**Product:** a frame kit for a 5-inch FPV (first-person-view) quadcopter. The buyer adds motors, electronics, cameras and battery.

**Who and why**
- Pilots who build their own craft, film with it and crash it often.
- They want no propellers in the picture, and repairs at the field.

**Goals**
- 1,500 frames a year, at a works cost of 35 euros or less
- Mass: 250 g or less
- Without propellers, fits a bag compartment 250 wide, 230 long and 65 mm high
- Flight camera sees at least 110° across with no propeller in view
- A broken arm is changed with hand tools, the flight electronics staying in place
- A crash may cost an arm, but not the deck that carries the electronics
- A red light shows on each side

**It must take**
- Four motors: 33 g, up to 16 N lift each, four M3 screws on a 16 mm circle; propellers to 129.5 mm
- Flight stack: 20 x 20 mm, M3, 15 mm tall
- Video transmitter: M2 on 20 or 25 to 25.5 mm squares, case to 33.5 x 33.5 x 13 mm
- Flight camera: 19 or 20 mm wide, M2 side screws, tilt set by hand from 0 to 40°
- Action camera: to 160 g, two 3 mm fingers of 7.5 mm radius, M5 screw
- Battery: six cells, 22.2 V, to 260 g, XT60 plug, two 20 mm straps; 60 A continuous, 140 A for 5 s
- Satellite receiver, 18 x 18 x 5 mm, and two aerials
- Take-off mass: 650 to 900 g

**Maker**
- A small drone-parts shop that machines and moulds
- Its printers cannot run soft plastics; assembly is by hand

The designer's answer:

## Loads and places

I measure x from the centreline, y aft from the middle of the flight stack and z up from the ground.

- Four motors lift 4 × 16 = 64 N. On the lightest craft, 0.65 kg, that is 98 m/s², or 10 g. The battery then presses with 26 N at most and the action camera with 16 N.
- Each arm carries 16 N upward at its motor, and side blows in a crash.

## Keeping propellers out of the picture

The propeller radius is 64.75 mm and the body is 44 mm wide, so motors must sit about 88 mm out.

| Choice | Option | Result |
|---|---|---|
| Layout | Square X centred on the stack, motors at ±88 mm | Camera sees 63° between the discs: fails |
| | Same X, camera moved forward until it sees 110° | Body about 244 mm long: fails 230 mm |
| | Same X moved 25 mm aft, camera 12 mm forward | Just 110° at about 225 mm long: no slack |
| | **Front arms nearly square to the body** | 122° clear, body 208 mm |
| Hub | Arms and plate in one piece | A broken arm scraps the deck |
| | Separate arms, held by screws alone | Screws take every side blow |
| | **Separate arms, keyed together** | Faces take the blow |
| Sheet | Carbon laminate | Six times as stiff, a seventh heavier, much dearer |
| | **Phenolic laminate** | Strong enough, softer, cheap |

The front motors go to (±91, −44.5) and the rear ones to (±88.5, 93.7). The diagonal is 226.5 mm. Propeller tips pass 8.7 mm apart fore and aft, and about 5 mm from the side panels. The 122° is taken from the camera's pivot; a lens further forward sees more.

This moves the centre of lift to y = (93.7 − 44.5) / 2 = 24.6. The strap openings are centred at y 0.5 and 51, so a battery strapped evenly between them sits over that point.

## Arms of cheap sheet

The cost aim decides the sheet. The rear arm is the longer, with 98 mm from motor to clamping edge. It is 6 mm thick, 8.7 mm wide at the waist and 10.6 mm wide 80 mm from the motor. Stress there is 16 × 80 / (10.6 × 6² / 6) = 20 MPa, against roughly 100 MPa for the laminate.

Stiffness is the price. With a modulus of 10 GPa and an even width of 9.5 mm, the tip rises 16 × 98³ / (3 × 10,000 × 171) = 3 mm at full lift. Carbon would give 0.5 mm. That stays open among the weak spots.

Left and right arms are the same piece turned over, so two outlines make all four.

## A hub that lets one arm go

The roots lie between a 3 mm bottom plate and a 2.5 mm middle plate. A keystone on the centreline has a tenon for each root. Roots, keystone and neighbouring roots stand 0.12 mm apart. Each face is held to ±0.05 mm, so a joint has 0.02 to 0.22 mm of room and goes together unfiled. The roots' holes are 3.8 mm wide and give the screws 0.4 mm of play all round, so the faces meet first at every tolerance, with 0.18 mm left for the places of the holes. With a gap of 0.05 mm and 3.2 mm holes, a joint could be 0.05 mm tight and need a file, or 0.15 mm loose against 0.1 mm of play, and then the screws would bear first.

Two M3 screws pass up through each root, one into a press nut and one into a standoff. The stack's screws are countersunk in the middle plate alone, 0.35 mm clear of the roots, and thin nuts turn them into studs. An arm therefore slides out sideways while the stack stays put.

## 23 mm between the decks

Over the transmitter the height adds up: 13 mm case, 2.75 mm gap, 4.5 mm power lead, 2.75 mm for the strap. That makes 23 mm. The studs leave 18 mm of thread, enough for a 15 mm stack and its nut. The panels leave 34 mm between them for the transmitter's case.

## Two cameras on one cage

Two aluminium cheeks stand 23 mm apart, so the standoff that spaces the decks also serves as the cage's cross bar.

The flight camera hangs in silicone dampers. Its screws draw them up to 2 mm out of the cheeks, which covers widths of 19 and 20 mm. A sunk aluminium sleeve limits the squeeze to 0.8 mm. I estimate that the tilt holds 12 N at the lens, still to be tested.

The action camera sits on a soft mount that grips the cross bar and is screwed down through the top plate into the cheeks. Steel spacers in its ears keep the screws from crushing it.

## Pieces and processes

| Pieces | Material | Process, and what it asks |
|---|---|---|
| 4 arms, keystone, 3 plates | Phenolic laminate, 6, 3, 2.5 and 2 mm | Routed with carbide; inside corners rounded |
| 7 standoffs, 2 camera sleeves | Aluminium 6061-T6 | Turned from bar, anodised |
| 2 cheeks | Aluminium 6061-T6 | Milled; no mould to pay off |
| 2 lenses, 2 dampers | Silicone | Compression moulded; undercuts peel out |
| 2 side panels, tail, belly skid | PC-ABS | Injection moulded; draft, even walls |
| 4 arm guards, action-camera mount | TPU | Injection moulded, since the printers take no soft plastics |
| Battery pad, spear pad | Chloroprene rubber | Die-cut from adhesive strip; no sharp points |
| Light board | FR4 | Etched and reflowed |

Bought: XT60 socket, fuse, heat-shrink, light plug and socket, 36 screws, nuts, washers and spacers.

## Leads

The socket faces up just behind the top plate. A 12 AWG pair runs forward over the transmitter to the stack bay, where the buyer solders it on. At 140 A its 3.3 mm² of copper warms by about 9 K a second, or 45 K in 5 s.

A 28 AWG pair behind a 0.5 A fuse feeds the two LEDs. They shine through the lower rear window of each cheek into its red lens. Motor wires enter by notches in the panels' lower edges.

## Assembly and arm change

1. Lay keystone and arms on the bottom plate, then add the middle plate with its studs and nuts.
2. Fit the arm screws and four standoffs, pressing the roots against the keystone while the screws are tightened, then the light board.
3. Press two standoffs into the tail, screw in the socket with its leads, and fit the tail.
4. Plug in the light and lay on the top plate.
5. Slide the finished camera cage in from the front and screw it down.
6. Fit skid, side panels, pads and guards.

To change an arm, two screws come out through holes in the skid. If a standoff turns with its screw, one panel comes off so that pliers can hold the knurl. The motor is first unscrewed from the arm and left hanging on its wires, which run above the middle plate, so nothing is unsoldered. The new arm is pressed against the keystone as its screws are tightened. If its sheet is thicker than its neighbours', their screws are slackened first.

## Check against the brief

| Target | Verdict |
|---|---|
| Mass 250 g | Met: 217 g |
| Take-off mass 650 to 900 g | Frame, motors, battery and action camera: 217 + 132 + 260 + 160 = 769 g. The other 131 g must cover propellers and electronics; to be weighed |
| 250 x 230 x 65 mm | Met: 223 over the guards, 208 long, 54.5 high |
| 110° clear of propellers | Met: 122°. The cheeks also stay outside 110° if the lens lies at least 4 mm ahead of the camera's side screws |
| Arm change, electronics in place | Met, the motor staying on its wires: the joint keeps at least 0.02 mm of room at every tolerance |
| A crash spares the deck | To be tested. At 100 MPa a rear arm breaks under about 130 N sideways at the motor, a front one under about 230 N. If the deck cracks first, the arms' waists must be narrowed |
| Red side lights | Room and feed met for one LED a side, itself not drawn; brightness to be tested |
| Motors, propellers | Met: 20 of roughly 100 MPa in the arm at full lift |
| Stack, transmitter | Met: 18 mm of stud for a 15 mm stack and nut, 34 mm between panels for a 33.5 mm case |
| Flight camera, 0 to 40° | Room met for cameras whose rear corners stay within 13 mm of the pivot; grip to be tested |
| Action camera, 160 g | Fit met; behaviour at 16 N and its view over the propellers to be tested; if they show, the prongs must move up or forward |
| Battery and straps | Met: openings 26 and 23.5 mm long for 20 mm straps; 26 × 52 / 4 / (24 × 2² / 6) = 21 MPa in the top plate |
| 60 A, 140 A for 5 s | Socket rated 60 A; the lead's steady warmth at 60 A to be tested. At 140 A the lead warms 45 K in 5 s; socket to be tested, and the buyer asked for a larger plug if it overheats |
| Receiver, aerials | Met: bay at least 18.1 mm wide and 5.2 mm deep, two 5 mm aerial sleeves |
| 35 euros | Not costed. Phenolic sheet, shared arm outlines and one standoff for two jobs serve it. Pieces, moulds and hand assembly must be priced for 1,500 a year before release |

Weak spots:

- **Soft arms.** At 5.4 N/mm and about 40 g, an arm with its motor swings near 60 Hz. Flight-controller tuning must be tried early; if it can't calm them, the arms must be cut from carbon.

- **Socket ears.** Their 22 mm screw pitch is assumed; check it on bought sockets before cutting the tail's mould.
- **No main fuse or switch.** On the frame itself, pulling the plug is the only stop, and the socket stands about 16 mm from the rear propellers' circles. The kit's list of what to buy therefore calls for a flight controller that stops the motors by a switch on the radio, and by itself when the signal is lost. Its instructions must have the pilot try both with the propellers off before the first flight.

design.py (build123d, millimetres) builds the pieces and their assembly, and ends with product, the parts list, where each made piece names the folder of its shop programs. Its other words: bodies: what moves as one, the first standing still; joins: how the copies of a body hold; joints: a tree, each at 0 in the pose drawn; cables: drawn only; order: each copy with the way it comes from, and how far; show: about six seconds of the product at work; in_place: wound, tied or threaded where it sits; carries: the load of its use; yearly: how many are made in a year; spec: the ratings, loads, sizes and flows of such a product; tools: tool points with their payload; tolerances: datums, sizes and fits that matter, by piece. Part 1 of 2:

FILE: design.py
"""A 5-inch deadcat FPV quadcopter frame, sold without motors, stack, cameras or battery.

The nose points to -y and the origin lies under the middle of the flight stack; +x is the craft's left.
Outlines are lists of corners, (a, b) or (a, b, radius). Faceted shells are tables of sections along y.
"""

import functools
import math

from build123d import *


# Layers, from the floor up
BOTTOM_T, ARM_T, MIDDLE_T, TOP_T, PAD_T = 3, 6, 2.5, 2, 1.5
STACK_ROOM = 23
Z_BOTTOM = 2
Z_ARM = Z_BOTTOM + BOTTOM_T
Z_MIDDLE = Z_ARM + ARM_T
Z_DECK = Z_MIDDLE + MIDDLE_T
Z_TOP = Z_DECK + STACK_ROOM
Z_PAD = Z_TOP + TOP_T

# Screws and their holes
M3, M25, M16 = 3, 2.5, 1.6
M3_CLEAR, M25_CLEAR, M2_CLEAR, M16_CLEAR = 3.2, 2.7, 2.2, 1.8
SINK_D, SINK_HOLE = 6, 3.3  # seat of a DIN 7991 M3 head
SUNK_L, SUNK_HEAD = 8, (SINK_D - M3) / 2
PRESS_NUT_HOLE, PRESS_NUT_SHANK, PRESS_NUT_D, PRESS_NUT_H = 4.2, 1.5, 5.6, 1.5  # knurled broaching nut for laminates, M3 or M2.5
WASHER_T, STACK_NUT_H = 0.5, 1.5
POST_D, POST_PLAY, POST_CHAMFER, POST_THREAD, POST_BORE = 5, 0.3, 0.3, 8, 2.5  # standoffs
POST_KNURL = (3, STACK_ROOM - 3)  # a straight knurl, by which pliers, the tail's sleeves and the camera mount hold them against turning
FRONT_POST, MID_POST, REAR_POST = (13, -24.7), (13, 24.7), (12, 76.8)
FRONT_NUT, REAR_NUT = (13, -3), (16, 12.5)  # each root has one screw into a press nut and, as far from it as the root allows, one into a standoff
ARM_SCREW_L, ARM_SCREW_SEAT = 12, (6, 1)  # sunk in the bottom plate, so that the tips end flush with their nuts under the stack
STACK_PITCH, STACK_SCREW_L = 20, 22  # 20 x 20 flight stack, M3; its screws are countersunk in the middle plate alone, and end under the battery strap
STACK_SUNK = 0.35  # their heads lie this far clear of the roots
VIDEO_Y, VIDEO_SMALL, VIDEO_LARGE = 46.5, 20, (25, 25.5)  # video transmitter patterns, M2
VIDEO_ROOM = 34  # a bare square of deck, and the clear width between the panels, for cased transmitters to 33.5 x 33.5 x 13
SKID_SCREW_Y = (-49.5, 67)  # the rear one lies behind the transmitter

# Arms: u runs outward from the motor's centre, w across
FRONT_MOTOR, FRONT_SWEEP = (91, -44.5), -21.4
REAR_MOTOR, REAR_SWEEP = (88.5, 93.7), 47.1
MOTOR_CIRCLE, MOTOR_HOLE, SHAFT_HOLE = 16, 3.1, 6  # 16 x 16 motor mount, M3
MOTOR_PAD = [(-7.5, 8.7, 2), (-3.6, 8.7, 1.5), (-1.6, 6.8, 1.6), (1.6, 6.8, 1.6), (3.6, 8.7, 1.5), (9, 8.7, 3), (14.3, 6, 3), (18.3, 2, 1.5)]
TIP_WINDOW = [(9.6, -3.6, 0.8), (15.4, 0, 0.8), (9.6, 3.6, 0.8)]  # corners rounded for the cutter
FRONT_SHANK = ([(-12, 5.8, 10), (-42, 3, 260)], [(-42, -3.4, 150), (-12, -6.2, 10)])  # rear edge, front edge
REAR_SHANK = ([(-12, 5.7, 10), (-52, 3.1, 490)], [(-52, -3.1, 440), (-12, -5.9, 10)])
WAIST_X, SEAM_Y, ROOT_GAP = 20.3, 4.6, 0.12  # 0.02 to 0.22 with both faces at their limits
ROOT_TOLERANCE = 0.05
ROOT_HOLE = 3.8  # its play round an M3 screw is more than the widest gap, so a blow goes into the keystone and the next root
ROOT_END = 29  # the roots reach this far fore and aft
FRONT_FLARE = [(26.8, -13.2, 8), (WAIST_X, -6.3, 3), (WAIST_X, SEAM_Y - ROOT_GAP / 2)], [(22, -ROOT_END)]  # in (x, y): into the root, out of it
REAR_FLARE = [(19.4, ROOT_END, 3)], [(WAIST_X, SEAM_Y + ROOT_GAP / 2), (WAIST_X, 6.6, 2), (33, 25.5, 80)]
KEY_HALF, KEY_END, TENON_X, TENON_Y, TENON_HALF = 3, 28.5, 9.5, 17, 2.5  # keystone
KEY_SLOT = (24, 3)

# Plates: the half on +x, nose to tail
BOTTOM_HALF = [(15.5, -ROOT_END, 4), (23.2, -14.5, 3), (17.3, -7, 5), (17.3, 7, 5), (24, 17, 4), (15.5, ROOT_END, 4)]
MIDDLE_END = 79.9
MIDDLE_HALF = [(5.5, -55.8, 3), (11.5, -64, 3), (11.5, -68.3, 0.5), (17, -68.3, 1), (17, -50, 20), (22.6, -27, 30), (28.2, -12.7, 1), (21, -6.3, 3),
               (21, 6.3, 3), (23.2, 11, 3), (23.2, 20.5, 4), (19.6, 24, 2), (18.1, 47, 30), (18.1, 65, 30), (17.3, 73.5, 30), (17.3, MIDDLE_END, 1)]
MIDDLE_WINDOWS = [[(0, -8, 2), (8, 0, 2), (0, 8, 2), (-8, 0, 2)], [(0, VIDEO_Y - 9, 2), (9, VIDEO_Y, 2), (0, VIDEO_Y + 9, 2), (-9, VIDEO_Y, 2)],
                  [(-6, 71.5, 2), (6, 71.5, 2), (6, 76.5, 2), (-6, 76.5, 2)]]  # air ways under stack and transmitter
TOP_FRONT, TOP_END = -37.3, 80.7
TOP_HALF = [(17.2, TOP_FRONT, 3), (17.2, -28, 8), (16.4, -21.5, 8), (14.4, -13.8, 4), (14.2, 14.7, 2), (16.7, 19, 2), (16.7, 26.4, 4), (13.8, 37, 4),
            (14, 65, 4), (16.5, 72.6, 3), (16.5, 78.8, 2), (13, TOP_END, 2)]
LEAD_SLOT = [(2.4, 51.5, 1.3), (6.3, 51.5, 1.3), (6.3, 58.5, 1.3), (2.4, 58.5, 1.3)]  # for the battery's balance lead
PAD_HALF = [(1.6, -30.5, 1), (5.3, -18, 5), (7.3, -6, 10), (8, 0, 10), (11.4, 13, 2), (11.3, 17, 0.6), (7, 17.3, 0.6), (5.2, 29, 2), (7.2, 36, 1),
            (6.8, 38.5, 0.6), (3.8, 38.7, 0.6), (3.1, 52.5, 2), (9.6, 64.5, 1), (9.3, 69.5, 0.8), (0, 61, 3)]
PAD_NOTCH = [(3.2, 51.3, 0.3), (2.3, 51.3, 0.5), (2.3, 58.7, 0.8), (6.5, 58.7, 0.8)]  # round the lead slot, on +x only
PAD_WINDOW_HALF = [(1.1, -19, 0.8), (3.3, -8, 10), (4.2, 0, 10), (7, 13, 0.8), (3.2, 18, 3), (1.6, 25, 5), (1.6, 29.5, 2), (2.6, 33, 0.6), (0, 35, 0.8)]
SPEAR_HALF = [(1.5, -7.5, 0.8), (1.9, 0, 10), (4.7, 11.5, 0.8), (0, 17.5, 0.8)]  # its point is widened for the steel rule

# Camera cage, in (y, z)
CHEEK_IN, CHEEK_OUT, CHEEK_FLOOR = 11.5, 17, 15.6
NOSE, BROW, CROWN, TOE_Y = (-82.7, 22.6), (-76.3, 33.4), (-54.5, 39.7), -69.2
CHEEK = [(*NOSE, 1), (-82.4, 20.9, 1), (-73.3, Z_MIDDLE, 1), (TOE_Y, Z_MIDDLE), (TOE_Y, Z_DECK, 0.8), (-48.4, Z_DECK), (-48.4, 26, 2), (-44, 29.6, 2),
         (-30.1, 32.8, 0.5), (-28.5, Z_TOP), (-40.3, Z_TOP, 1.3), (-40.3, CROWN[1], 0.5), CROWN, BROW]
PANEL_SEAT = [(-61.9, 25.5, 1), (-46, 13.1), (-38, 13.1), (-38, 31)]
NOSE_BEVEL_OUT, NOSE_BEVEL_IN, BROW_BEVEL = 2.5, 1.5, 0.8
FLUTES, FLUTE_Z, FLUTE_PITCH, FLUTE_D = 3, 24.9, 2.8, 1.5  # round-bottomed, across the outer nose bevel
FLUTE_RUN = [(14.7, -1), (18.1, 5)]  # their centre line: x, and y behind the nose's edge
LENS = [(-78.6, 20.3, 0.8), (-72.6, 14.4, 2), (-69.5, 15.6, 2), (-62, 15.8, 1), (-60.8, 16.8, 1), (-58.5, 16.8, 1), (-56, 15.6, 1), (-51.3, 15.6, 0.8),
        (-63.6, 23.3, 2.5), (-62.2, 26.9, 2), (-42.6, 32, 1), (-42.6, 38.2, 1), (-53.7, 38.2, 5), (-71.5, 32.2, 1)]
LENS_PLAY = 0.2
LENS_FACETS = [([(-77.5, 20.4), (-72.5, 15.6), (-63, 16.6), (-64.6, 26), (-71.4, 30.7)], [(-73.8, 21.5), (-71.4, 19.5), (-66.5, 19.8), (-67, 25), (-70.8, 27.5)], 0.8),
               ([(-70, 31), (-63.5, 27.4), (-57.5, 29), (-57.5, 36)], [(-65.5, 31), (-63.5, 30), (-59.5, 31), (-59.5, 33)], 0.6),
               ([(-57, 29.2), (-43.5, 32.6), (-43.5, 37.4), (-54, 37.4), (-57, 36.3)], [(-53.5, 32.3), (-47.5, 33.8), (-47.5, 35.4), (-52.5, 35.6), (-53.5, 35)], 1.0)]  # foot, table, height
DAMPER_WINDOW = [(-72.3, 30.8, 2), (-72.3, 19.6, 1.8), (-68.5, 19.6, 2), (-63.2, 27.8, 1.6), (-68, 30.8, 3)]
LIGHT_WINDOWS = [[(-68.5, 32.4), (-60.2, 35.5), (-56.6, 28.8), (-61, 28.4), (-63.5, 31)], [(-73.9, 27), (-78, 20.3), (-72.2, 14.9), (-70.8, 16.6), (-73.9, 18.8)],
                 [(-64.2, 17.6), (-58.1, 17.6), (-56.4, 16.2), (-53.1, 16.2), (-63.2, 22.5), (-65.4, 20.4)]]  # the last reaches back to its LED, behind the camera
WINDOW_CHAMFER, LENS_BARB = 0.6, 0.35  # the lens buttons into the windows' chamfers, and peels off to bare the camera's screw
WINDOW_R = 0.8  # corners rounded for the cutter
CAMERA_AXIS = (-68.6, 26.2)  # M2 side screws of a camera 19 or 20 wide
DAMPER_GRIP, DAMPER_FLANGE, DAMPER_FLANGE_T = 0.25, 0.6, 1  # silicone of 60 Shore A; its five-cornered window keeps it from turning
# Each side screw draws its damper out of the cheek against the camera, as far as the flange's step. The sleeve's collar then squeezes the damper
# onto the camera's side, by 23 %, until the sleeve's tip seats there: about 20 N and 85 N mm of friction a side, or 12 N at the lens.
CAMERA_WIDTH = 19  # the narrowest
CAMERA_DRAW, CAMERA_SQUEEZE = CHEEK_IN - CAMERA_WIDTH / 2, 0.8
CAMERA_SLEEVE_D, CAMERA_SLEEVE_L, CAMERA_COLLAR_D, CAMERA_COLLAR_T = 3.8, CHEEK_FLOOR - CHEEK_IN - CAMERA_SQUEEZE, 6, 0.6  # sunk in the damper
CROSS_BAR = (-51.5, 34)
CROSS_BAR_SUNK = 0.4  # the heads of its screws lie this far under the lenses
PANEL_SCREW = (-54.2, 24)
CHEEK_FOOT_X, CHEEK_FOOT_Y, CHEEK_FOOT_THREAD, CHEEK_FOOT_DEPTH = 13.55, (-60.3, -51.5), 4, 5.8
MOUNT_SCREW, MOUNT_THREAD = (14.25, -33.4), 4.5

# Action-camera mount: three prongs with the 3.2 gaps and M5 bore of a GoPro finger mount
PRONG_AXIS, PRONG_R, PRONG_BORE = (-40.6, 47.3), 7.2, 5.2
MOUNT_HALF, MID_PRONG, PRONG_GAP, GAP_FLOOR = 9, 3, 3.2, 39.8
NUT_POCKET, FINGER_ROOM = (8.3, 2.5), 7.9  # for an M5 nut, and for fingers of radius 7.5
EAR_T, EAR_R, EAR_FRONT = 3, 3.6, -39.8
EAR_SPACER_D = 4.5  # a steel spacer in each ear carries the screw's load down to the top plate and the cheek
EAR = [(MOUNT_HALF, EAR_FRONT), (MOUNT_SCREW[0] + EAR_R, EAR_FRONT, 2), (MOUNT_SCREW[0] + EAR_R, MOUNT_SCREW[1] + EAR_R, EAR_R - 0.1),
       (MOUNT_SCREW[0] - 2.5, MOUNT_SCREW[1] + EAR_R, 3), (MOUNT_HALF, MOUNT_SCREW[1] - 1.6)]
MOUNT_NOSE_R, SLEEVE_R, SLEEVE_HALF, SLEEVE_BORE = 5.2, 4.2, 10.6, POST_D - 0.2  # the soft nose grips the cross bar's knurl
MOUNT_WEB = [(-50.5, 29), (-44, 31), (TOP_FRONT - 0.3, 35), (TOP_FRONT - 0.3, Z_PAD), (-35, Z_PAD), (-33.6, 45.6), (-47.8, 47.3), (-48.2, 39.8, 4), (-52.5, 39)]
PRONG_GAP_CUT = [(-30, GAP_FLOOR), (-45, GAP_FLOOR, 8), (-54, 35.5), (-54, 28), (-60, 28), (-60, 56), (-30, 56)]

# Side panel: y, then (x, z) of its foot, hip, belt, shoulder and top edge
SEAM = 0.2
PANEL_TOP = Z_TOP - SEAM
PANEL = [
    (-59.3, (17.2, 23.9), (17.5, 24.3), (17.7, 24.7), (17.7, 25.3), (17.2, 25.8)),
    (-48.1, (17.3, 15.2), (18.8, 18), (20, 21), (20.2, 27), (17.2, 28.4)),
    (-46, (17.7, Z_DECK), (19.4, 18), (20.3, 21), (20.5, 27.3), (17.2, 28.9)),
    (-34, (20.3, Z_DECK), (21.2, 18), (22, 22), (21.8, 29), (17.2, 31.6)),
    (-29.8, (21, Z_DECK), (21.6, 18), (22.2, 23), (21.2, 30.3), (17.2, 32.6)),
    (-28.1, (21, Z_DECK), (21.6, 18), (22.2, 23), (21, 31), (17.1, PANEL_TOP)),
    (-21, (21, Z_DECK), (21.6, 19), (22.2, 24.5), (20, 32), (16.7, PANEL_TOP)),
    (-14.5, (21, Z_DECK), (21.6, 19), (22.2, 24.5), (19.2, 31), (15, PANEL_TOP)),
    (-12.5, (21, Z_DECK), (21.6, 19), (22.2, 24.5), (19, 31), (14.8, 33.8)),
    (13.5, (20.4, Z_DECK), (21, 19), (21.6, 24.5), (19, 31), (14.8, 33.8)),
    (15, (20.3, Z_DECK), (20.9, 19), (21.5, 24.5), (19, 31), (15, PANEL_TOP)),
    (19, (20.1, Z_DECK), (20.7, 19), (21.3, 24.5), (19.3, 30.5), (16.8, PANEL_TOP)),
    (27, (19.5, Z_DECK), (20.3, 19), (21.1, 24.5), (19.1, 30.5), (16.8, PANEL_TOP)),
    (37, (18.7, Z_DECK), (19.6, 19), (20.5, 24.5), (20.3, 28.5), (14.4, PANEL_TOP)),
    (39, (18.6, Z_DECK), (19.5, 19), (20.4, 24.5), (20.2, 28.5), (14.5, 33.6)),
    (49, (18.2, Z_DECK), (19.6, 19), (20.2, 24.5), (20, 28.5), (14.5, 33.6)),
    (54, (18.2, Z_DECK), (19.7, 19.5), (18.6, 22.8), (18.4, 30.7), (14.5, 33.6)),
    (62.5, (18.2, Z_DECK), (19.6, 20), (18.4, 23.3), (18.2, 31.5), (14.5, 33.8)),
    (64.5, (18.2, Z_DECK), (19.5, 20), (18.4, 23.4), (18.2, 31.8), (14.5, PANEL_TOP)),
    (73.4, (17.4, Z_DECK), (18.5, 20), (17.9, 24.3), (17.6, 32.8), (16.6, PANEL_TOP)),
]
PANEL_WALL, PANEL_LEDGE = 1.7, 2.6
WIRE_NOTCHES = [[(-21.2, 12), (-20.5, 17.3, 0.8), (-13, 17.3, 1), (-7.5, 12)], [(7.5, 12), (13, 17.3, 1), (24, 17.3, 0.8), (24.7, 12)]]
PANEL_VENT = [(61.3, 23.6, 0.4), (65.2, 21.3, 0.4), (65.2, 26, 0.4)]  # in the left panel
PANEL_PORT, PORT_D, PORT_RIM, PORT_RIM_X = (65.5, 26), 6, 8.4, 19  # in the right panel: a round port with a low rim
PANEL_LINES = [[(-30.1, 25.1), (-28.1, 25.1), (-23.4, 27.7), (-9.1, 27.7)], [(13.9, 20.4), (20.3, 20.4), (23.5, 22.9), (25.3, 22.9)],
               [(31.6, 22.6), (34.5, 22.6), (38.9, 26.7), (47.7, 26.7)], [(51.2, 22.2), (54.5, 19.4), (64.7, 20.5)]]  # sunk lines, in (y, z)
PANEL_LINE_H, PANEL_LINE_DEPTH = 1.1, 0.4
PANEL_GILLS = [(6, (-8.9, 16.4), (3.3, 0), 1.5, (2.2, 3.1)), (3, (-37.3, 19), (1.6, -1.55), 1.1, (1.6, 2.1))]  # sunk likewise: count, first corner, step, width, slant
PANEL_DENTS = [([(-48, 25.7), (-45.8, 24), (-43, 26.5)], 19.7), ([(-48, 19.6), (-40.5, 21), (-45, 21.4)], 19.6)]  # rim, x of the point
TONGUE_Z, TONGUE_END, TONGUE_X = (25.1, 32.9), 82.1, (16.1, 17.7)
LIP_X, LIP_END = (14.6, 15.6), 85  # hooks behind the tail's wall
PANEL_BOSS, PANEL_HEAD_ROOM, PANEL_SCREW_SEAT = 5.4, 3.5, 17.2
TONGUE = [(TONGUE_X[0], PANEL[-1][0] - 1), (TONGUE_X[1], PANEL[-1][0] - 1), (TONGUE_X[1], TONGUE_END), (LIP_X[1], TONGUE_END), (LIP_X[1], LIP_END - 1),
          (LIP_X[1] - 0.1, LIP_END), (LIP_X[0], LIP_END), (LIP_X[0], TONGUE_END - PANEL_WALL), (TONGUE_X[0], TONGUE_END - PANEL_WALL - 0.5)]
SADDLE_Z, SADDLE = 21, (7, 1.1)  # ribs that bear on the standoffs

# Tail housing: y, then (x, z) of foot, hip, belt, shoulder, peak, ridge, valley and crown
TAIL = [
    (73.7, (17.4, 10), (18.4, 20), (17.9, 24.5), (17, 36.3), (15.5, 37), (14, 37.8), (8, 38.3), (0, 38.3)),
    (81, (17.4, 10), (18.2, 20.5), (17.7, 24.7), (16.9, 36.3), (15.5, 37), (14, 37.8), (8, 38.3), (0, 38.3)),
    (90, (17.3, 10), (17.9, 21), (17.2, 25.2), (16.8, 37), (15, 37.5), (13.4, 39.6), (5, 39.8), (0, 39.8)),
    (98.5, (17.1, 10), (17.6, 21.5), (17, 26), (18, 38), (16.4, 39.5), (11.8, 40.6), (4.5, 39), (0, 40.6)),
    (106.8, (16.4, 10), (16.9, 20.5), (16.3, 28), (16.1, 35.8), (14.3, 36.6), (9.3, 38.7), (5, 38.6), (0, 38.6)),
    (113.8, (15.3, 10), (15.7, 19.5), (15.3, 27), (15.1, 30.2), (13.5, 32), (10, 34.4), (5, 34.4), (0, 34.4)),
    (125, (11.6, 10), (11.8, 19.5), (11.8, 25), (11.7, 27.3), (11, 27.6), (10, 27.7), (5, 27.7), (0, 27.7)),
]
TAIL_ROOM = [  # y, then (x, z) of the wall's top, the haunch and the ceiling
    (68, (15.8, 33.5), (14.8, 34.5), (0, 34.5)), (81.2, (15.8, 33.5), (14.8, 34.5), (0, 34.5)), (85.2, (15.8, 33.5), (14, 36.3), (0, 37.2)),
    (90, (15.5, 34.5), (13.8, 37), (0, 38)), (98.5, (15.3, 36.8), (12.5, 38), (0, 37.4)), (106, (14.7, 34.6), (9.2, 37.1), (0, 37.1)),
    (113.3, (13.6, 29.3), (9.5, 32.7), (0, 32.7)), (122.1, (10.8, 26.5), (9.2, 27.4), (0, 27.4))]
TAIL_PROFILE = [(74, Z_DECK), (MIDDLE_END + 0.2, Z_DECK), (MIDDLE_END + 0.2, 11.2), (96.6, 11.2), (98, 13.2), (105.2, 13.2), (107.8, 15.8), (113.5, 15.2), (125, 24.3), (127, 24.3), (127, 45), (73.6, 45)]
TAIL_GROOVE = [(78.3, 19.8), (84.3, 19.8, 1), (84.3, 10), (83.7, 10), (83.7, 19.2, 0.5), (78.3, 19.2)]
AERIAL_LUG = [(96.5, 11), (100, 16.4), (109, 16.4), (109, 11)]
AERIAL_TIE = (102.5, 15.2, 3.6, 1.3)
GROOVE_DEPTH = 0.45
POST_SLEEVE, POST_WEB, TAIL_DECK = 8.6, (4.3, 3), TAIL_ROOM[0][3][1]  # sleeves that the rear standoffs carry the tail by
POST_GRIP_D, POST_GRIP_Z = POST_D - 0.08, (21.8, 24.8)  # the land in each sleeve that the knurl is pressed into
AERIAL, AERIAL_D, AERIAL_SLEEVE, AERIAL_SLEEVE_Z = (12.9, 101.2), 5, 7.6, 33
# An 18 x 18 x 5 satellite receiver is pushed up from below, and lies under the roof's window, between the rear wall and a stop, on the barbs of two hooks.
GPS_BAY, GPS_BAY_Z = (18.1, 107.4, 121.2), 20  # the window: width, from y, to y, at the height where its draft begins
GPS_DEPTH = 5.2  # square to the roof
GPS_HOOK_Y, GPS_HOOK = (109, 117), [(8.5, -0.5), (9.3, -2.1), (10.05, -2.1)]  # the barb, in x and the height over the receiver's underside
GPS_STOP, GPS_STOP_Y, GPS_STOP_Z = (8, 1.1), 103.5, 31
TAIL_NOTCH = [(-9.2, 124.3), (9.2, 124.3), (10.6, 126), (-10.6, 126)]
DRAFT = 1

# XT60 battery socket: 16 x 8.4 shroud, 3.5 pins at 7.2 pitch
SOCKET_Y, SOCKET_TOP, SOCKET = 85.3, 40, (16, 8.4, 16)
SOCKET_WALL, SOCKET_DEPTH, PIN_D, PIN_PITCH, PIN_SUNK, CUP_L = 0.8, 8, 3.5, 7.2, 0.2, 4
SOCKET_EAR_X, SOCKET_EAR_Z, SOCKET_EAR_T = 11, 31, 2  # the ears' pitch is assumed
SOCKET_BOSS, SOCKET_PILOT, SOCKET_PILOT_DEPTH = 4.8, 1.8, 5.5
Z_CUP = SOCKET_TOP - SOCKET[2] - CUP_L / 2

# Leads: 12 AWG and 28 AWG in silicone. Lined heat-shrink covers each cup, and binds the thin lead to the thick one
POWER_D, LIGHT_D = 4.5, 0.8  # the thin lead's wall suits the JST SH crimp contact, which takes insulation of 0.4 to 0.8
SHRINK_WALL, SHRINK_FRONT = 0.5, 78.5
POWER_BEND_R, SHRINK_BEND = 3 * POWER_D, 16  # the plus sleeve goes on round the lead's bend by this angle, past the joint of fuse and thin lead
Z_POWER = SOCKET_TOP - SOCKET[2] - POWER_D / 2 - SHRINK_WALL - 0.05

# Axial fuse of the light lead: soldered to the back of the plus cup, it lies under the power lead in the same heat-shrink
FUSE_D, FUSE_L, FUSE_WIRE, FUSE_LEGS = 2.8, 7.1, 0.6, (3, 1.5)
FUSE_Y, FUSE_Z = SOCKET_Y + (PIN_D + FUSE_WIRE) / 2, Z_POWER - (POWER_D + FUSE_D) / 2

# Belly skid: y, half width at the rim, height of the chine, half width and height of the keel
SKID = [(-55.8, 17, 10.2, 13.5, 8.6), (-49, 17.2, 9.2, 11.5, 4.5), (-30, 21.9, 5.2, 16, 0), (-12.7, 27, 2.6, 24, 0), (-6.3, 20.5, 2.8, 17.5, 0), (6.3, 20.5, 2.8, 17.5, 0),
        (18.3, 27.6, 2.6, 24.5, 0), (37.4, 27.2, 8, 16, 0), (39.5, 21.5, 7.4, 12.5, 0), (42.5, 18.8, 7.2, 10.5, 0.3), (48, 17.8, 7.4, 10, 1), (64, 17.3, 9.4, 11, 4.5), (71.5, 17.2, 10.2, 13.5, 8)]
SKID_ROOM = [(-54, 15.2, 10.6, 12.5, 9.5), (-48.5, 15.5, 9.8, 11, 6.3), (-29.6, 20.1, 6.1, 15.3, 1.8), (-20, 21, 5, 17, 1.8), (28, 25.5, 6.6, 19, 1.8), (36, 25.4, 8.8, 15.5, 1.8),
             (38.2, 20.2, 8.4, 12, 1.8), (41.6, 17.2, 8.2, 10, 2), (47.6, 16.1, 8.4, 9.4, 2.7), (63.5, 15.6, 10.2, 10.4, 6.2), (69.8, 15.4, 10.7, 12.3, 9.1)]
ARM_BAY_HALF = [(34, -ROOT_END - 1), (34, 43.9), (16.7, ROOT_END + 0.8)]  # the arms bend in a blow without meeting the skid
SKID_WALL, SKID_GAP, SKID_HEAD_HOLE, SKID_SMALL_HOLE = 1.6, 0.2, 6.2, 4.9
SKID_BOSS, SKID_SEAT_Z = 9, 9
SKID_VENTS, SKID_VENT = (43, 48, 53), (14, 2)

# Arm guard, in the arm's (u, w), with z = 0 under the arm
GUARD_HALF = [(1, 9.6, 1.2), (3.4, 11.1, 2), (9.3, 11.1, 5), (15.5, 8, 6), (21.3, 2.8, 2.5)]
GUARD_SOLE_HALF = [(2.4, 8, 1.2), (4.6, 9.4, 2), (9, 9.4, 5), (14, 6.6, 6), (18, 2.4, 2.5)]
GUARD_SIDE = [(0, -1.5), (3, -1.5), (8, -3), (24, -3), (24, 6), (20.5, 7.2, 2), (14.3, 7.2, 0.5), (9, 5.4, 4), (0, 5.4)]
GUARD_ROOF_U, GUARD_SOLE, GUARD_HEIGHT, GUARD_SHAFT_ROOM = 14.3, 3, 7.5, 7
GUARD_HEAD_HOLE = 5.9  # two motor screws' heads bear on the arm through these, and peg the guard on

# Light board: its front edge and its upright socket show through the nose
BOARD_Y, BOARD, BOARD_T, BOARD_R = -40.5, (21, 17), 1, 1
BOARD_FINGER = (4, 8.5)  # one along each cheek brings an LED to the lens's lowest window, behind the camera
BOARD_SCREW = (7, -36.5)
Z_BOARD = Z_DECK + PRESS_NUT_H + WASHER_T
LIGHT_SOCKET_Y, LIGHT_SOCKET, LIGHT_PLUG, LIGHT_MATED = -45, (6, 2.9, 4.25), (5, 1.9, 3), 6.3  # JST SH, four ways at 1 mm: socket, the plug's nose, height mated
LIGHT_PLUG_GRIP = 0.02


def outline(corners):
    """A face through corners (a, b) or (a, b, radius), with an arc wherever a radius is given."""
    points = [Vector(*c[:2]) for c in corners]
    if sum(p.cross(q).Z for p, q in zip(points, points[1:] + points[:1])) < 0:
        return outline(corners[::-1])
    ends, edges = [], []
    for before, at, after, corner in zip(points[-1:] + points, points, points[1:] + points[:1], corners):
        if len(corner) == 2:
            ends.append((at, None, at))
            continue
        back, on = (before - at).normalized(), (after - at).normalized()
        half, r = math.radians(back.get_angle(on)) / 2, corner[2]
        ends.append((at + back * r / math.tan(half), at + (back + on).normalized() * (r / math.sin(half) - r), at + on * r / math.tan(half)))
    for (start, middle, end), following in zip(ends, ends[1:] + ends[:1]):
        if middle is not None:
            edges.append(Edge.make_three_point_arc(start, middle, end))
        edges.append(Edge.make_line(end, following[0]))
    return Face(Wire(edges))


def both_sides(half):
    """Corners of an outline that is symmetric about x = 0."""
    return half + [(-c[0], *c[1:]) for c in half[::-1] if c[0]]


def both_edges(half):
    """Corners of an outline that is symmetric about y = 0."""
    return half + [(c[0], -c[1], *c[2:]) for c in half[::-1]]


def pairs(*places):
    return [(side * x, y) for x, y in places for side in (1, -1)]


def side_plane(x):
    return Plane.YZ.offset(x)


def faceted(sections):
    """A solid with flat facets through closed sections of equally many points."""
    def facet(*points):
        return Face(Wire.make_polygon(points))

    faces = [facet(*sections[0]), facet(*sections[-1])]
    for near, far in zip(sections, sections[1:]):
        for k in range(len(near)):
            a, b, c, d = (Vector(p) for p in (near[k - 1], near[k], far[k], far[k - 1]))
            if abs((b - a).cross(c - a).normalized().dot(d - a)) < 1e-7:
                faces.append(facet(a, b, c, d))
            elif (a - c).length < (b - d).length:
                faces += [facet(a, b, c), facet(a, c, d)]
            else:
                faces += [facet(a, b, d), facet(b, c, d)]
    solid = Solid(Shell(faces)).fix()
    return solid if solid.volume > 0 else Solid(solid.wrapped.Complemented())


def hull(rows):
    """A faceted solid, symmetric about x = 0, from rows of y and the (x, z) of its half section."""
    return faceted([[(x, y, z) for x, z in both_sides(list(half))] for y, *half in rows])


def grown(corners, by):
    return Face(outline(corners).outer_wire().offset_2d(by, Kind.INTERSECTION))



STACK_SCREWS = pairs((STACK_PITCH / 2, -STACK_PITCH / 2), (STACK_PITCH / 2, STACK_PITCH / 2))
ARM_SCREWS = pairs(FRONT_NUT, REAR_NUT)
ROOT_SCREWS = pairs(FRONT_POST, MID_POST)
POSTS = pairs(FRONT_POST, MID_POST, REAR_POST)
SKID_SCREWS = [(0, y) for y in SKID_SCREW_Y]
CHEEK_SCREWS = pairs(*[(CHEEK_FOOT_X, y) for y in CHEEK_FOOT_Y])
PRESS_NUTS = ARM_SCREWS + SKID_SCREWS


def on_arm(corners, motor, heading):
    """Corners given in the frame, as seen from an arm's motor centre."""
    return [(*tuple((Vector(*c[:2]) - Vector(*motor)).rotate(Axis.Z, -heading))[:2], *c[2:]) for c in corners]


def root_end(way):
    """The inner end of a root, from the seam outward, with a mortise for the keystone."""
    x, mortise = KEY_HALF + ROOT_GAP, TENON_HALF + ROOT_GAP
    corners = [(x, TENON_Y - mortise, 1.7), (TENON_X + ROOT_GAP, TENON_Y - mortise, 1.6), (TENON_X + ROOT_GAP, TENON_Y + mortise, 1.6), (x, TENON_Y + mortise, 1.7), (x, ROOT_END, 2)]
    return [(x, SEAM_Y + way * ROOT_GAP / 2, 1)] + [(a, way * b, r) for a, b, r in corners]


def arm(motor, heading, shank, root, screws):
    with BuildPart() as part:
        with BuildSketch():
            add(outline(both_edges(MOTOR_PAD)[::-1] + shank[0] + on_arm(root, motor, heading) + shank[1]))
            add(outline(TIP_WINDOW), mode=Mode.SUBTRACT)
            Circle(SHAFT_HOLE / 2, mode=Mode.SUBTRACT)
            with PolarLocations(MOTOR_CIRCLE / 2, 4, start_angle=45):
                Circle(MOTOR_HOLE / 2, mode=Mode.SUBTRACT)
            with Locations(on_arm(screws, motor, heading)):
                Circle(ROOT_HOLE / 2, mode=Mode.SUBTRACT)
        extrude(amount=ARM_T)
    return part.part


def make_front_arm():
    root = FRONT_FLARE[0] + root_end(-1) + FRONT_FLARE[1]
    return arm(FRONT_MOTOR, FRONT_SWEEP, FRONT_SHANK, root, [FRONT_NUT, FRONT_POST])


def make_rear_arm():
    root = REAR_FLARE[0] + root_end(1)[::-1] + REAR_FLARE[1]
    return arm(REAR_MOTOR, REAR_SWEEP, REAR_SHANK, root, [REAR_NUT, MID_POST])


def make_keystone():
    half = [(KEY_HALF, -KEY_END, 1.5)]
    for y in (-TENON_Y, TENON_Y):
        half += [(KEY_HALF, y - TENON_HALF, 1.6), (TENON_X, y - TENON_HALF, 1.7), (TENON_X, y + TENON_HALF, 1.7), (KEY_HALF, y + TENON_HALF, 1.6)]
    with BuildPart() as part:
        with BuildSketch():
            add(outline(both_sides(half + [(KEY_HALF, KEY_END, 1.5)])))
            SlotOverall(*KEY_SLOT, rotation=90, mode=Mode.SUBTRACT)
        extrude(amount=ARM_T)
    return part.part


def make_bottom_plate():
    with BuildPart() as part:
        with BuildSketch():
            add(outline(both_sides(BOTTOM_HALF)))
            with Locations(ARM_SCREWS + ROOT_SCREWS):
                Circle(M3_CLEAR / 2, mode=Mode.SUBTRACT)
        extrude(amount=BOTTOM_T)
        with BuildSketch():
            with Locations(ARM_SCREWS):
                Circle(ARM_SCREW_SEAT[0] / 2)
        extrude(amount=ARM_SCREW_SEAT[1], mode=Mode.SUBTRACT)
    return part.part


def make_middle_plate():
    with BuildPart() as part:
        with BuildSketch():
            add(outline(both_sides(MIDDLE_HALF)))
            add([outline(window) for window in MIDDLE_WINDOWS], mode=Mode.SUBTRACT)
            with Locations(POSTS):
                Circle(M3_CLEAR / 2, mode=Mode.SUBTRACT)
            with Locations(PRESS_NUTS + pairs(BOARD_SCREW)):
                Circle(PRESS_NUT_HOLE / 2, mode=Mode.SUBTRACT)
            with Locations(CHEEK_SCREWS):
                Circle(M25_CLEAR / 2, mode=Mode.SUBTRACT)
            with Locations((0, VIDEO_Y)):
                with GridLocations(VIDEO_SMALL, VIDEO_SMALL, 2, 2):
                    Circle(M2_CLEAR / 2, mode=Mode.SUBTRACT)
                with PolarLocations(sum(VIDEO_LARGE) / 2 / math.sqrt(2), 4, start_angle=45):
                    SlotCenterToCenter((VIDEO_LARGE[1] - VIDEO_LARGE[0]) / math.sqrt(2), M2_CLEAR, mode=Mode.SUBTRACT)
        extrude(amount=MIDDLE_T)
        with Locations(from_below(STACK_SCREWS, 0)):
            CounterSinkHole(SINK_HOLE / 2, SINK_D / 2 + STACK_SUNK, counter_sink_angle=90)
    return part.part


def make_top_plate():
    with BuildPart() as part:
        with BuildSketch():
            add(outline(both_sides(TOP_HALF)))
            add(outline(LEAD_SLOT), mode=Mode.SUBTRACT)
            with Locations(pairs(MOUNT_SCREW)):
                Circle(M3_CLEAR / 2, mode=Mode.SUBTRACT)
        extrude(amount=TOP_T)
        with Locations([(x, y, TOP_T) for x, y in POSTS]):
            CounterSinkHole(SINK_HOLE / 2, SINK_D / 2, counter_sink_angle=90)
    return part.part


# ---------------------------------------------------------------- aluminium: standoff, camera sleeve and cheeks

def make_standoff():
    with BuildPart() as part:
        with BuildSketch():
            Circle(POST_D / 2)
        extrude(amount=STACK_ROOM)
        chamfer(part.edges().filter_by(GeomType.CIRCLE), POST_CHAMFER)
        Hole(POST_BORE / 2)
        with Locations((0, 0, 0), (0, 0, STACK_ROOM)):
            Hole(M3 / 2, POST_THREAD)
    return part.part


def make_camera_sleeve():
    with BuildPart() as part:
        with BuildSketch():
            Circle(CAMERA_SLEEVE_D / 2)
        extrude(amount=CAMERA_SLEEVE_L)
        chamfer(part.edges().sort_by(Axis.Z)[0], POST_CHAMFER)
        with BuildSketch(Plane.XY.offset(CAMERA_SLEEVE_L)):
            Circle(CAMERA_COLLAR_D / 2)
        extrude(amount=-CAMERA_COLLAR_T)
        Hole(M2_CLEAR / 2)
    return part.part


def bevel(a, b, x, size, way):
    """The wedge that takes a 45 degree bevel off the edge from a to b, in the cheek's face at x."""
    a, b = Vector(x, *a), Vector(x, *b)
    along = (b - a).normalized()
    inward, deep = along.cross(Vector(1, 0, 0)), Vector(-way, 0, 0)
    corners = [inward * (size + 1) - deep, deep * (size + 1) - inward, -inward - deep]
    return Solid.extrude(Face(Wire.make_polygon([a - along * 5 + c for c in corners])), b - a + along * 10)


def light_windows():
    return [[(*corner, WINDOW_R) for corner in window] for window in LIGHT_WINDOWS]


def flute_lines():
    """The two ends of each flute's centre line."""
    heights = [FLUTE_Z + k * FLUTE_PITCH for k in range(FLUTES)]
    rake = (BROW[0] - NOSE[0]) / (BROW[1] - NOSE[1])
    return [[Vector(x, NOSE[0] + (z - NOSE[1]) * rake + y, z) for x, y in FLUTE_RUN] for z in heights]


@functools.cache
def make_left_cheek():
    with BuildPart() as part:
        with BuildSketch(side_plane(CHEEK_IN)):
            add(outline(CHEEK))
            add([outline(window) for window in light_windows()], mode=Mode.SUBTRACT)
        extrude(amount=CHEEK_OUT - CHEEK_IN)
        chamfer([edge for wire in part.faces().sort_by(Axis.X)[0].inner_wires() for edge in wire.edges()], WINDOW_CHAMFER)
        with BuildSketch(side_plane(CHEEK_FLOOR)):
            add(outline(DAMPER_WINDOW))
        extrude(amount=CHEEK_IN - CHEEK_FLOOR, mode=Mode.SUBTRACT)
        with BuildSketch(side_plane(CHEEK_FLOOR)):
            add(grown(DAMPER_WINDOW, DAMPER_FLANGE))
        extrude(amount=-DAMPER_FLANGE_T - CAMERA_DRAW, mode=Mode.SUBTRACT)
        with BuildSketch(side_plane(CHEEK_FLOOR)):
            add([outline(LENS), outline(PANEL_SEAT)])
        extrude(amount=CHEEK_OUT - CHEEK_FLOOR, mode=Mode.SUBTRACT)
        add([bevel(NOSE, BROW, CHEEK_OUT, NOSE_BEVEL_OUT, 1), bevel(NOSE, BROW, CHEEK_IN, NOSE_BEVEL_IN, -1), bevel(BROW, CROWN, CHEEK_OUT, BROW_BEVEL, 1)], mode=Mode.SUBTRACT)
        for start, end in flute_lines():
            with BuildSketch(Plane(start, z_dir=end - start)):
                Circle(FLUTE_D / 2)
            extrude(amount=(end - start).length, mode=Mode.SUBTRACT)
        with Locations(side_plane(CHEEK_FLOOR)):
            with Locations(CROSS_BAR):
                CounterSinkHole(SINK_HOLE / 2, SINK_D / 2 + CROSS_BAR_SUNK, counter_sink_angle=90)
            with Locations(PANEL_SCREW):
                Hole(M16 / 2)
        with Locations([(CHEEK_FOOT_X, y, Z_DECK) for y in CHEEK_FOOT_Y]):
            Hole(M25 / 2, CHEEK_FOOT_DEPTH)
        with Locations((*MOUNT_SCREW, Z_TOP)):
            Hole(M3 / 2, MOUNT_THREAD + 2.5)
    return part.part


def make_right_cheek():
    return mirror(make_left_cheek(), Plane.YZ)


# ---------------------------------------------------------------- mouldings

@functools.cache
def make_left_lens():
    with BuildPart() as part:
        with BuildSketch(side_plane(CHEEK_FLOOR)):
            add(grown(LENS, -LENS_PLAY))
        extrude(amount=CHEEK_OUT - CHEEK_FLOOR)
        neck = CHEEK_IN + WINDOW_CHAMFER
        for window in light_windows():
            for x, by in ((CHEEK_FLOOR, -LENS_PLAY / 2), (neck + LENS_PLAY / 2, -LENS_PLAY / 2), (neck - LENS_BARB, LENS_BARB), (CHEEK_IN, LENS_PLAY / 2)):
                with BuildSketch(side_plane(x)):
                    add(grown(window, by))
            loft(ruled=True)
        for foot, table, height in LENS_FACETS:
            add(faceted([[(CHEEK_OUT, *c) for c in foot], [(CHEEK_OUT + height, *c) for c in table]]))
    return part.part


def make_right_lens():
    return mirror(make_left_lens(), Plane.YZ)


@functools.cache
def make_left_damper():
    with BuildPart() as part:
        with BuildSketch(side_plane(CHEEK_FLOOR)):
            add(grown(DAMPER_WINDOW, DAMPER_GRIP))
        extrude(amount=CHEEK_IN - CHEEK_FLOOR)
        with BuildSketch(side_plane(CHEEK_FLOOR)):
            add(grown(DAMPER_WINDOW, DAMPER_FLANGE))
        extrude(amount=-DAMPER_FLANGE_T)
        with Locations(side_plane(CHEEK_FLOOR)):
            with Locations(CAMERA_AXIS):
                CounterBoreHole(CAMERA_SLEEVE_D / 2 - DAMPER_GRIP, CAMERA_COLLAR_D / 2 + 0.1, CAMERA_COLLAR_T)
    return part.part


def make_right_damper():
    return mirror(make_left_damper(), Plane.YZ)


def panel_inside(y, foot, hip, belt, shoulder, top):
    """The (x, z) of a panel section's inner face, foot to top."""
    ledge = PANEL_LEDGE if top[1] < PANEL_TOP else PANEL_WALL
    under = shoulder[1] - min(1, (shoulder[1] - belt[1]) / 3)
    inside = [(x - PANEL_WALL, z) for x, z in (foot, hip, belt)]
    inside.append((shoulder[0] - PANEL_WALL, under))
    if abs(y - VIDEO_Y) < VIDEO_ROOM / 2 + 2:
        inside = [(max(x, VIDEO_ROOM / 2), z) for x, z in inside]
    inside += [(top[0] - ledge + 0.05, top[1] - min(1, (top[1] - under) / 2)), (top[0] - ledge, top[1])]
    return [(max(x, CHEEK_FLOOR + SEAM) if y < -29 else x, z) for x, z in inside]


def panel_shell():
    return faceted([[(x, y, z) for x, z in outside + panel_inside(y, *outside)[::-1]] for y, *outside in PANEL])


@functools.cache
def panel_behind(depth=PANEL_WALL / 2):
    """All that lies further inboard than that depth under the panel's outer face."""
    return faceted([[(x - depth, y, z) for x, z in outside] + [(0, y, outside[-1][1]), (0, y, outside[0][1])] for y, *outside in PANEL])


def panel_lines():
    """The sunk lines and gills in the panel's outer face."""
    with BuildPart() as lines:
        with BuildSketch(side_plane(CHEEK_OUT)):
            for line in PANEL_LINES:
                add(outline([(y, z - PANEL_LINE_H / 2) for y, z in line] + [(y, z + PANEL_LINE_H / 2) for y, z in line[::-1]]))
            for count, first, step, width, (run, rise) in PANEL_GILLS:
                with Locations([Vector(first) + Vector(step) * k for k in range(count)]):
                    add(outline([(0, 0), (width, 0), (width + run, rise), (run, rise)]))
        extrude(amount=7)
        add(panel_behind(PANEL_LINE_DEPTH), mode=Mode.SUBTRACT)
    return lines.part


@functools.cache
def side_panel(port):
    """A panel as it lies on +x, with the round port or the three-cornered vent."""
    with BuildPart() as ribs:
        with BuildSketch(side_plane(CHEEK_FLOOR)):
            with Locations(PANEL_SCREW):
                Circle(PANEL_BOSS / 2)
        extrude(amount=5, taper=-DRAFT)
        with BuildSketch(side_plane(FRONT_POST[0] + 1)):
            with Locations((FRONT_POST[1], SADDLE_Z), (MID_POST[1], SADDLE_Z)):
                Rectangle(*SADDLE)
        extrude(amount=9, taper=-DRAFT)
        add(panel_behind(), mode=Mode.INTERSECT)
    with BuildPart() as part:
        add([panel_shell(), ribs.part])
        with BuildSketch(Plane.XY.offset(TONGUE_Z[0])):
            add(outline(TONGUE))
        extrude(amount=TONGUE_Z[1] - TONGUE_Z[0])
        with BuildSketch(side_plane(CHEEK_IN)):
            add([outline(notch) for notch in WIRE_NOTCHES + [PANEL_VENT] * (not port)])
        extrude(amount=12, mode=Mode.SUBTRACT)
        add(panel_lines(), mode=Mode.SUBTRACT)
        if port:
            with Locations(side_plane(PORT_RIM_X)):
                with Locations(PANEL_PORT):
                    Cylinder(PORT_RIM / 2, PORT_RIM_X - VIDEO_ROOM / 2 - 0.3, align=(Align.CENTER, Align.CENTER, Align.MAX))
                    Hole(PORT_D / 2, 5)
        for rim, deepest in PANEL_DENTS:
            y, z = (sum(c) / 3 for c in zip(*rim))
            add(faceted([[(deepest + rise, y + (a - y) * size, z + (b - z) * size) for a, b in rim] for rise, size in ((0, 0.3), (0.7, 1), (4, 1.3))]), mode=Mode.SUBTRACT)
        with Locations((*FRONT_POST, Z_DECK), (*MID_POST, Z_DECK)):
            Hole((POST_D + POST_PLAY) / 2, STACK_ROOM + 1)
        with Locations(side_plane(PANEL_SCREW_SEAT + 5)):
            with Locations(PANEL_SCREW):
                CounterBoreHole(M16_CLEAR / 2, PANEL_HEAD_ROOM / 2, 5)
    return part.part


def make_left_panel():
    return side_panel(port=False)


def make_right_panel():
    return mirror(side_panel(port=True), Plane.YZ)


@functools.cache
def tail_room():
    lean = math.tan(math.radians(0.6))
    room = hull([(y, (wall[0] + wall[1] * lean, 0), wall, haunch, ceiling) for y, wall, haunch, ceiling in TAIL_ROOM])
    return room.split(Plane((0, TAIL_ROOM[-1][0], 0), z_dir=(0, -1, -lean)))


@functools.cache
def tail_bosses():
    with BuildPart() as bosses:
        with BuildSketch(Plane.XY.offset(SOCKET_EAR_Z)):
            with Locations(SOCKET_SCREWS):
                Circle(SOCKET_BOSS / 2)
        extrude(amount=8, taper=-DRAFT)
        with BuildSketch(Plane.XY.offset(AERIAL_SLEEVE_Z)):
            with Locations(pairs(AERIAL)):
                Circle(AERIAL_SLEEVE / 2)
        extrude(amount=7, taper=-DRAFT)
        with BuildSketch(Plane.XY.offset(GPS_STOP_Z)):
            with Locations((0, GPS_STOP_Y)):
                Rectangle(*GPS_STOP, align=(Align.CENTER, Align.MAX))
        extrude(amount=7, taper=-0.6 * DRAFT)
    return bosses.part


def gps_plane(depth):
    """The plane that lies that far under the sloping ceiling of the tail."""
    near, far = (Vector(0, row[0], row[3][1]) for row in TAIL_ROOM[-2:])
    return Plane(near, x_dir=(1, 0, 0), z_dir=Vector(1, 0, 0).cross(far - near)).offset(-depth)


@functools.cache
def gps_window():
    """From above the roof down to the receiver's underside: the steel that forms it forms the barbs too."""
    with BuildPart() as window:
        with BuildSketch(Plane.XY.offset(GPS_BAY_Z)):
            with Locations((0, GPS_BAY[1])):
                Rectangle(GPS_BAY[0], GPS_BAY[2] - GPS_BAY[1], align=(Align.CENTER, Align.MIN))
        extrude(amount=22, taper=-DRAFT)
        split(bisect_by=gps_plane(GPS_DEPTH))
    return window.part


def gps_hooks():
    """Two hooks that hang from the window's sides; the window cuts their inner faces."""
    def section(y, way):
        seat, roof = (gps_plane(depth).intersect(Axis((0, y, 0), (0, 0, 1))).Z for depth in (GPS_DEPTH, -0.4))
        corners = GPS_HOOK + [(GPS_HOOK[-1][0] + 0.15, roof - seat), (GPS_HOOK[0][0], roof - seat)]
        return [(x, y + way * z * math.tan(math.radians(DRAFT)), seat + z) for x, z in corners]

    hook = faceted([section(y, way) for y, way in zip(GPS_HOOK_Y, (-1, 1))])
    return [hook, mirror(hook, Plane.YZ)]


@functools.cache
def tail_side_cuts():
    """In each side wall: the notch for the panel's tongue and the slot for the receiver aerial's tie."""
    with BuildPart() as cuts:
        with BuildSketch(side_plane(REAR_POST[0] + 0.8)):
            with Locations((TONGUE_END + SEAM, sum(TONGUE_Z) / 2)):
                Rectangle(12, TONGUE_Z[1] - TONGUE_Z[0] + 2 * SEAM, align=(Align.MAX, Align.CENTER))
            with Locations(AERIAL_TIE[:2]):
                SlotOverall(*AERIAL_TIE[2:])
        extrude(amount=30)
        mirror(about=Plane.YZ)
    return cuts.part


@functools.cache
def tail_sleeves():
    with BuildPart() as sleeves:
        with BuildSketch(Plane.XY.offset(TAIL_DECK)):
            with Locations(REAR_POST):
                Circle(POST_SLEEVE / 2)
        extrude(amount=Z_TOP - TAIL_DECK, taper=DRAFT)
        with Locations((*REAR_POST, Z_DECK)):
            Cone(POST_SLEEVE / 2 - (TAIL_DECK - Z_DECK) * math.tan(math.radians(DRAFT)), POST_SLEEVE / 2, TAIL_DECK - Z_DECK, align=(Align.CENTER, Align.CENTER, Align.MIN))
        with BuildSketch(Plane.XY.offset(Z_DECK)):
            with Locations(REAR_POST):
                Rectangle(*POST_WEB, align=(Align.MIN, Align.CENTER))
        extrude(amount=TAIL_DECK - Z_DECK, taper=-DRAFT)
        mirror(about=Plane.YZ)
    return sleeves.part

@functools.cache
def tail_bores():
    """For the rear standoffs: clearance from below, a lead-in, the land that grips, and clearance above it, where the mould's pins meet."""
    free, grip, (low, high) = (POST_D + POST_PLAY) / 2, POST_GRIP_D / 2, POST_GRIP_Z
    with BuildPart() as bores:
        with BuildSketch(Plane.XZ.offset(-REAR_POST[1])):
            with Locations((REAR_POST[0], 0)):
                add(outline([(0, Z_DECK - 1), (free + 0.15, Z_DECK - 1), (free, low - 0.7), (grip, low), (grip, high), (free, high), (free + 0.2, Z_TOP + 1), (0, Z_TOP + 1)]))
        revolve(axis=Axis((*REAR_POST, 0), (0, 0, 1)))
        mirror(about=Plane.YZ)
    return bores.part


def tail_skin(depth=0):
    return hull([(y, *[(max(x - depth, 0), z) for x, z in half]) for y, *half in TAIL])


SOCKET_SCREWS = pairs((SOCKET_EAR_X, SOCKET_Y))


@functools.cache
def make_tail_housing():
    with BuildPart() as grooves:
        with BuildSketch(Plane.YZ):
            add([outline(TAIL_GROOVE), outline(AERIAL_LUG)])
        extrude(amount=20, both=True)
        add(tail_skin(GROOVE_DEPTH), mode=Mode.SUBTRACT)
    with BuildPart() as part:
        add(tail_skin())
        add(tail_room() - tail_bosses(), mode=Mode.SUBTRACT)
        with BuildSketch(Plane.YZ):
            add(outline(TAIL_PROFILE))
            with Locations((TOP_END + SEAM, Z_TOP)):
                Rectangle(12, 10, align=(Align.MAX, Align.MIN), mode=Mode.SUBTRACT)
        extrude(amount=20, both=True, mode=Mode.INTERSECT)
        add(tail_sleeves())
        add([tail_side_cuts(), grooves.part], mode=Mode.SUBTRACT)
        add(tail_bores(), mode=Mode.SUBTRACT)
        with BuildSketch(Plane.XY.offset(AERIAL_SLEEVE_Z)):
            with Locations((0, TOP_END)):
                Rectangle(SOCKET[0] + 2 * SEAM, SOCKET_Y + SOCKET[1] / 2 + SEAM - TOP_END, align=(Align.CENTER, Align.MIN))
            with Locations(pairs(AERIAL)):
                Circle(AERIAL_D / 2)
        extrude(amount=9, taper=-DRAFT, mode=Mode.SUBTRACT)
        add(gps_hooks())
        add(gps_window(), mode=Mode.SUBTRACT)
        with BuildSketch(Plane.XY.offset(22)):
            add(outline(TAIL_NOTCH))
        extrude(amount=20, taper=-DRAFT, mode=Mode.SUBTRACT)
        with BuildSketch(Plane.XY.offset(SOCKET_EAR_Z)):
            with Locations(SOCKET_SCREWS):
                Circle(SOCKET_PILOT / 2)
        extrude(amount=SOCKET_PILOT_DEPTH, taper=0.6 * DRAFT, mode=Mode.SUBTRACT)
    return part.part


def boat(rows, rim):
    lean = math.tan(math.radians(1.5 * DRAFT))
    return hull([(y, (keel_x, keel_z), (x - (Z_MIDDLE - chine) * lean, chine), (x + (rim - Z_MIDDLE) * lean, rim)) for y, x, chine, keel_x, keel_z in rows])


@functools.cache
def make_belly_skid():
    with BuildPart() as room:
        add(boat(SKID_ROOM, Z_MIDDLE + 2))
        with BuildSketch(Plane.XY.offset(Z_MIDDLE + 3)):
            add(grown(both_sides(ARM_BAY_HALF), SKID_WALL - 0.3))
            with Locations(SKID_SCREWS):
                Circle(SKID_BOSS / 2)
        extrude(amount=-Z_MIDDLE - 3, taper=-DRAFT, mode=Mode.SUBTRACT)
    with BuildPart() as part:
        add(boat(SKID, Z_MIDDLE))
        add(room.part, mode=Mode.SUBTRACT)
        with BuildSketch(Plane.XY.offset(Z_ARM - SKID_GAP)):
            add(outline(both_sides(ARM_BAY_HALF)))
        extrude(amount=8, taper=-DRAFT, mode=Mode.SUBTRACT)
        with BuildSketch(Plane.XY.offset(Z_BOTTOM - SKID_GAP)):
            add(grown(both_sides(BOTTOM_HALF), SKID_GAP))
        extrude(amount=4, taper=-DRAFT, mode=Mode.SUBTRACT)
        with BuildSketch():
            with Locations(ARM_SCREWS + ROOT_SCREWS):
                Circle(SKID_HEAD_HOLE / 2)
            with Locations([(0, y) for y in SKID_VENTS]):
                SlotOverall(*SKID_VENT)
        extrude(amount=4.7, taper=-DRAFT, mode=Mode.SUBTRACT)
        with BuildSketch(Plane.XY.offset(Z_ARM)):
            with Locations(CHEEK_SCREWS[2:]):
                Circle(SKID_SMALL_HOLE / 2)
        extrude(amount=7, taper=-DRAFT, mode=Mode.SUBTRACT)
        with BuildSketch(Plane.XY.offset(SKID_SEAT_Z)):
            with Locations(SKID_SCREWS):
                Circle(SKID_HEAD_HOLE / 2)
        extrude(amount=-SKID_SEAT_Z, taper=-DRAFT, mode=Mode.SUBTRACT)
        with Locations([(x, y, Z_MIDDLE) for x, y in SKID_SCREWS]):
            Hole(M3_CLEAR / 2)
    return part.part


@functools.cache
def guard_pocket():
    """The room that the arm's tip takes, open upward as far out as the roof."""
    with BuildPart() as pocket:
        with BuildSketch():
            add(outline(both_edges(MOTOR_PAD)))
        extrude(amount=GUARD_HEIGHT + 1)
        with Locations((GUARD_ROOF_U, 0, ARM_T)):
            Box(10, 20, 5, align=(Align.MIN, Align.CENTER, Align.MIN), mode=Mode.SUBTRACT)
    return pocket.part


@functools.cache
def make_arm_guard():
    with BuildPart() as part:
        with BuildSketch():
            add(outline(both_edges(GUARD_HALF)))
        with BuildSketch(Plane.XY.offset(-GUARD_SOLE)):
            add(outline(both_edges(GUARD_SOLE_HALF)))
        loft(ruled=True)
        with BuildSketch():
            add(outline(both_edges(GUARD_HALF)))
        extrude(amount=GUARD_HEIGHT, taper=2 * DRAFT)
        with BuildSketch(Plane.XZ):
            add(outline(GUARD_SIDE))
        extrude(amount=12, both=True, mode=Mode.INTERSECT)
        add(guard_pocket(), mode=Mode.SUBTRACT)
        with BuildSketch():
            Circle(GUARD_SHAFT_ROOM / 2)
            with PolarLocations(MOTOR_CIRCLE / 2, 2, start_angle=-45, angular_range=180):
                Circle(GUARD_HEAD_HOLE / 2)
        extrude(amount=-GUARD_SOLE, mode=Mode.SUBTRACT)
    return part.part


# ---------------------------------------------------------------- mount, pads and board

def mount_bores():
    """Across the mount: the clamp screw's bore, its nut's pocket, and the cross bar's bore."""
    with BuildPart() as bores:
        with BuildSketch(Plane.YZ):
            with Locations(PRONG_AXIS):
                Circle(PRONG_BORE / 2)
            with Locations(CROSS_BAR):
                Circle(SLEEVE_BORE / 2)
        extrude(amount=25, both=True)
        with BuildSketch(side_plane(MOUNT_HALF - NUT_POCKET[1])):
            with Locations(PRONG_AXIS):
                RegularPolygon(NUT_POCKET[0] / 2, 6, major_radius=False, rotation=30)
        extrude(amount=18)
    return bores.part


def make_camera_mount():
    with BuildPart() as part:
        with BuildSketch(Plane.YZ):
            add(outline(MOUNT_WEB))
            with Locations(PRONG_AXIS):
                Circle(PRONG_R)
            with Locations(CROSS_BAR):
                Circle(MOUNT_NOSE_R)
        extrude(amount=MOUNT_HALF, both=True)
        with BuildSketch(side_plane(MID_PRONG / 2), side_plane(-MID_PRONG / 2 - PRONG_GAP)):
            add(outline(PRONG_GAP_CUT))
            with Locations(PRONG_AXIS):
                Circle(FINGER_ROOM)
        extrude(amount=PRONG_GAP, mode=Mode.SUBTRACT)
        with BuildSketch(Plane.YZ):
            with Locations(CROSS_BAR):
                Circle(SLEEVE_R)
        extrude(amount=SLEEVE_HALF, both=True)
        with BuildSketch(Plane.XY.offset(Z_PAD)):
            add(outline(EAR))
            with Locations(MOUNT_SCREW):
                Circle(EAR_SPACER_D / 2, mode=Mode.SUBTRACT)
            mirror(about=Plane.YZ)
        extrude(amount=EAR_T)
        add(mount_bores(), mode=Mode.SUBTRACT)
    return part.part


PAD = PAD_HALF[:-4] + PAD_NOTCH + both_sides(PAD_HALF)[len(PAD_HALF) - 3:]


def make_battery_pad():
    with BuildPart() as part:
        with BuildSketch():
            add(outline(PAD))
            add(outline(both_sides(PAD_WINDOW_HALF)), mode=Mode.SUBTRACT)
        extrude(amount=PAD_T)
    return part.part


def make_spear_pad():
    with BuildPart() as part:
        with BuildSketch():
            add(outline(both_sides(SPEAR_HALF)))
        extrude(amount=PAD_T)
    return part.part


def make_light_board():
    x, y = BOARD[0] / 2, BOARD[1] / 2
    inner, tip = x - BOARD_FINGER[0], -y - BOARD_FINGER[1]
    with BuildPart() as part:
        with BuildSketch():
            add(outline(both_sides([(*corner, BOARD_R) for corner in ((inner, -y), (inner, tip), (x, tip), (x, y))])))
            with Locations(pairs((BOARD_SCREW[0], BOARD_SCREW[1] - BOARD_Y))):
                Circle(M25_CLEAR / 2, mode=Mode.SUBTRACT)
        extrude(amount=BOARD_T)
    return part.part
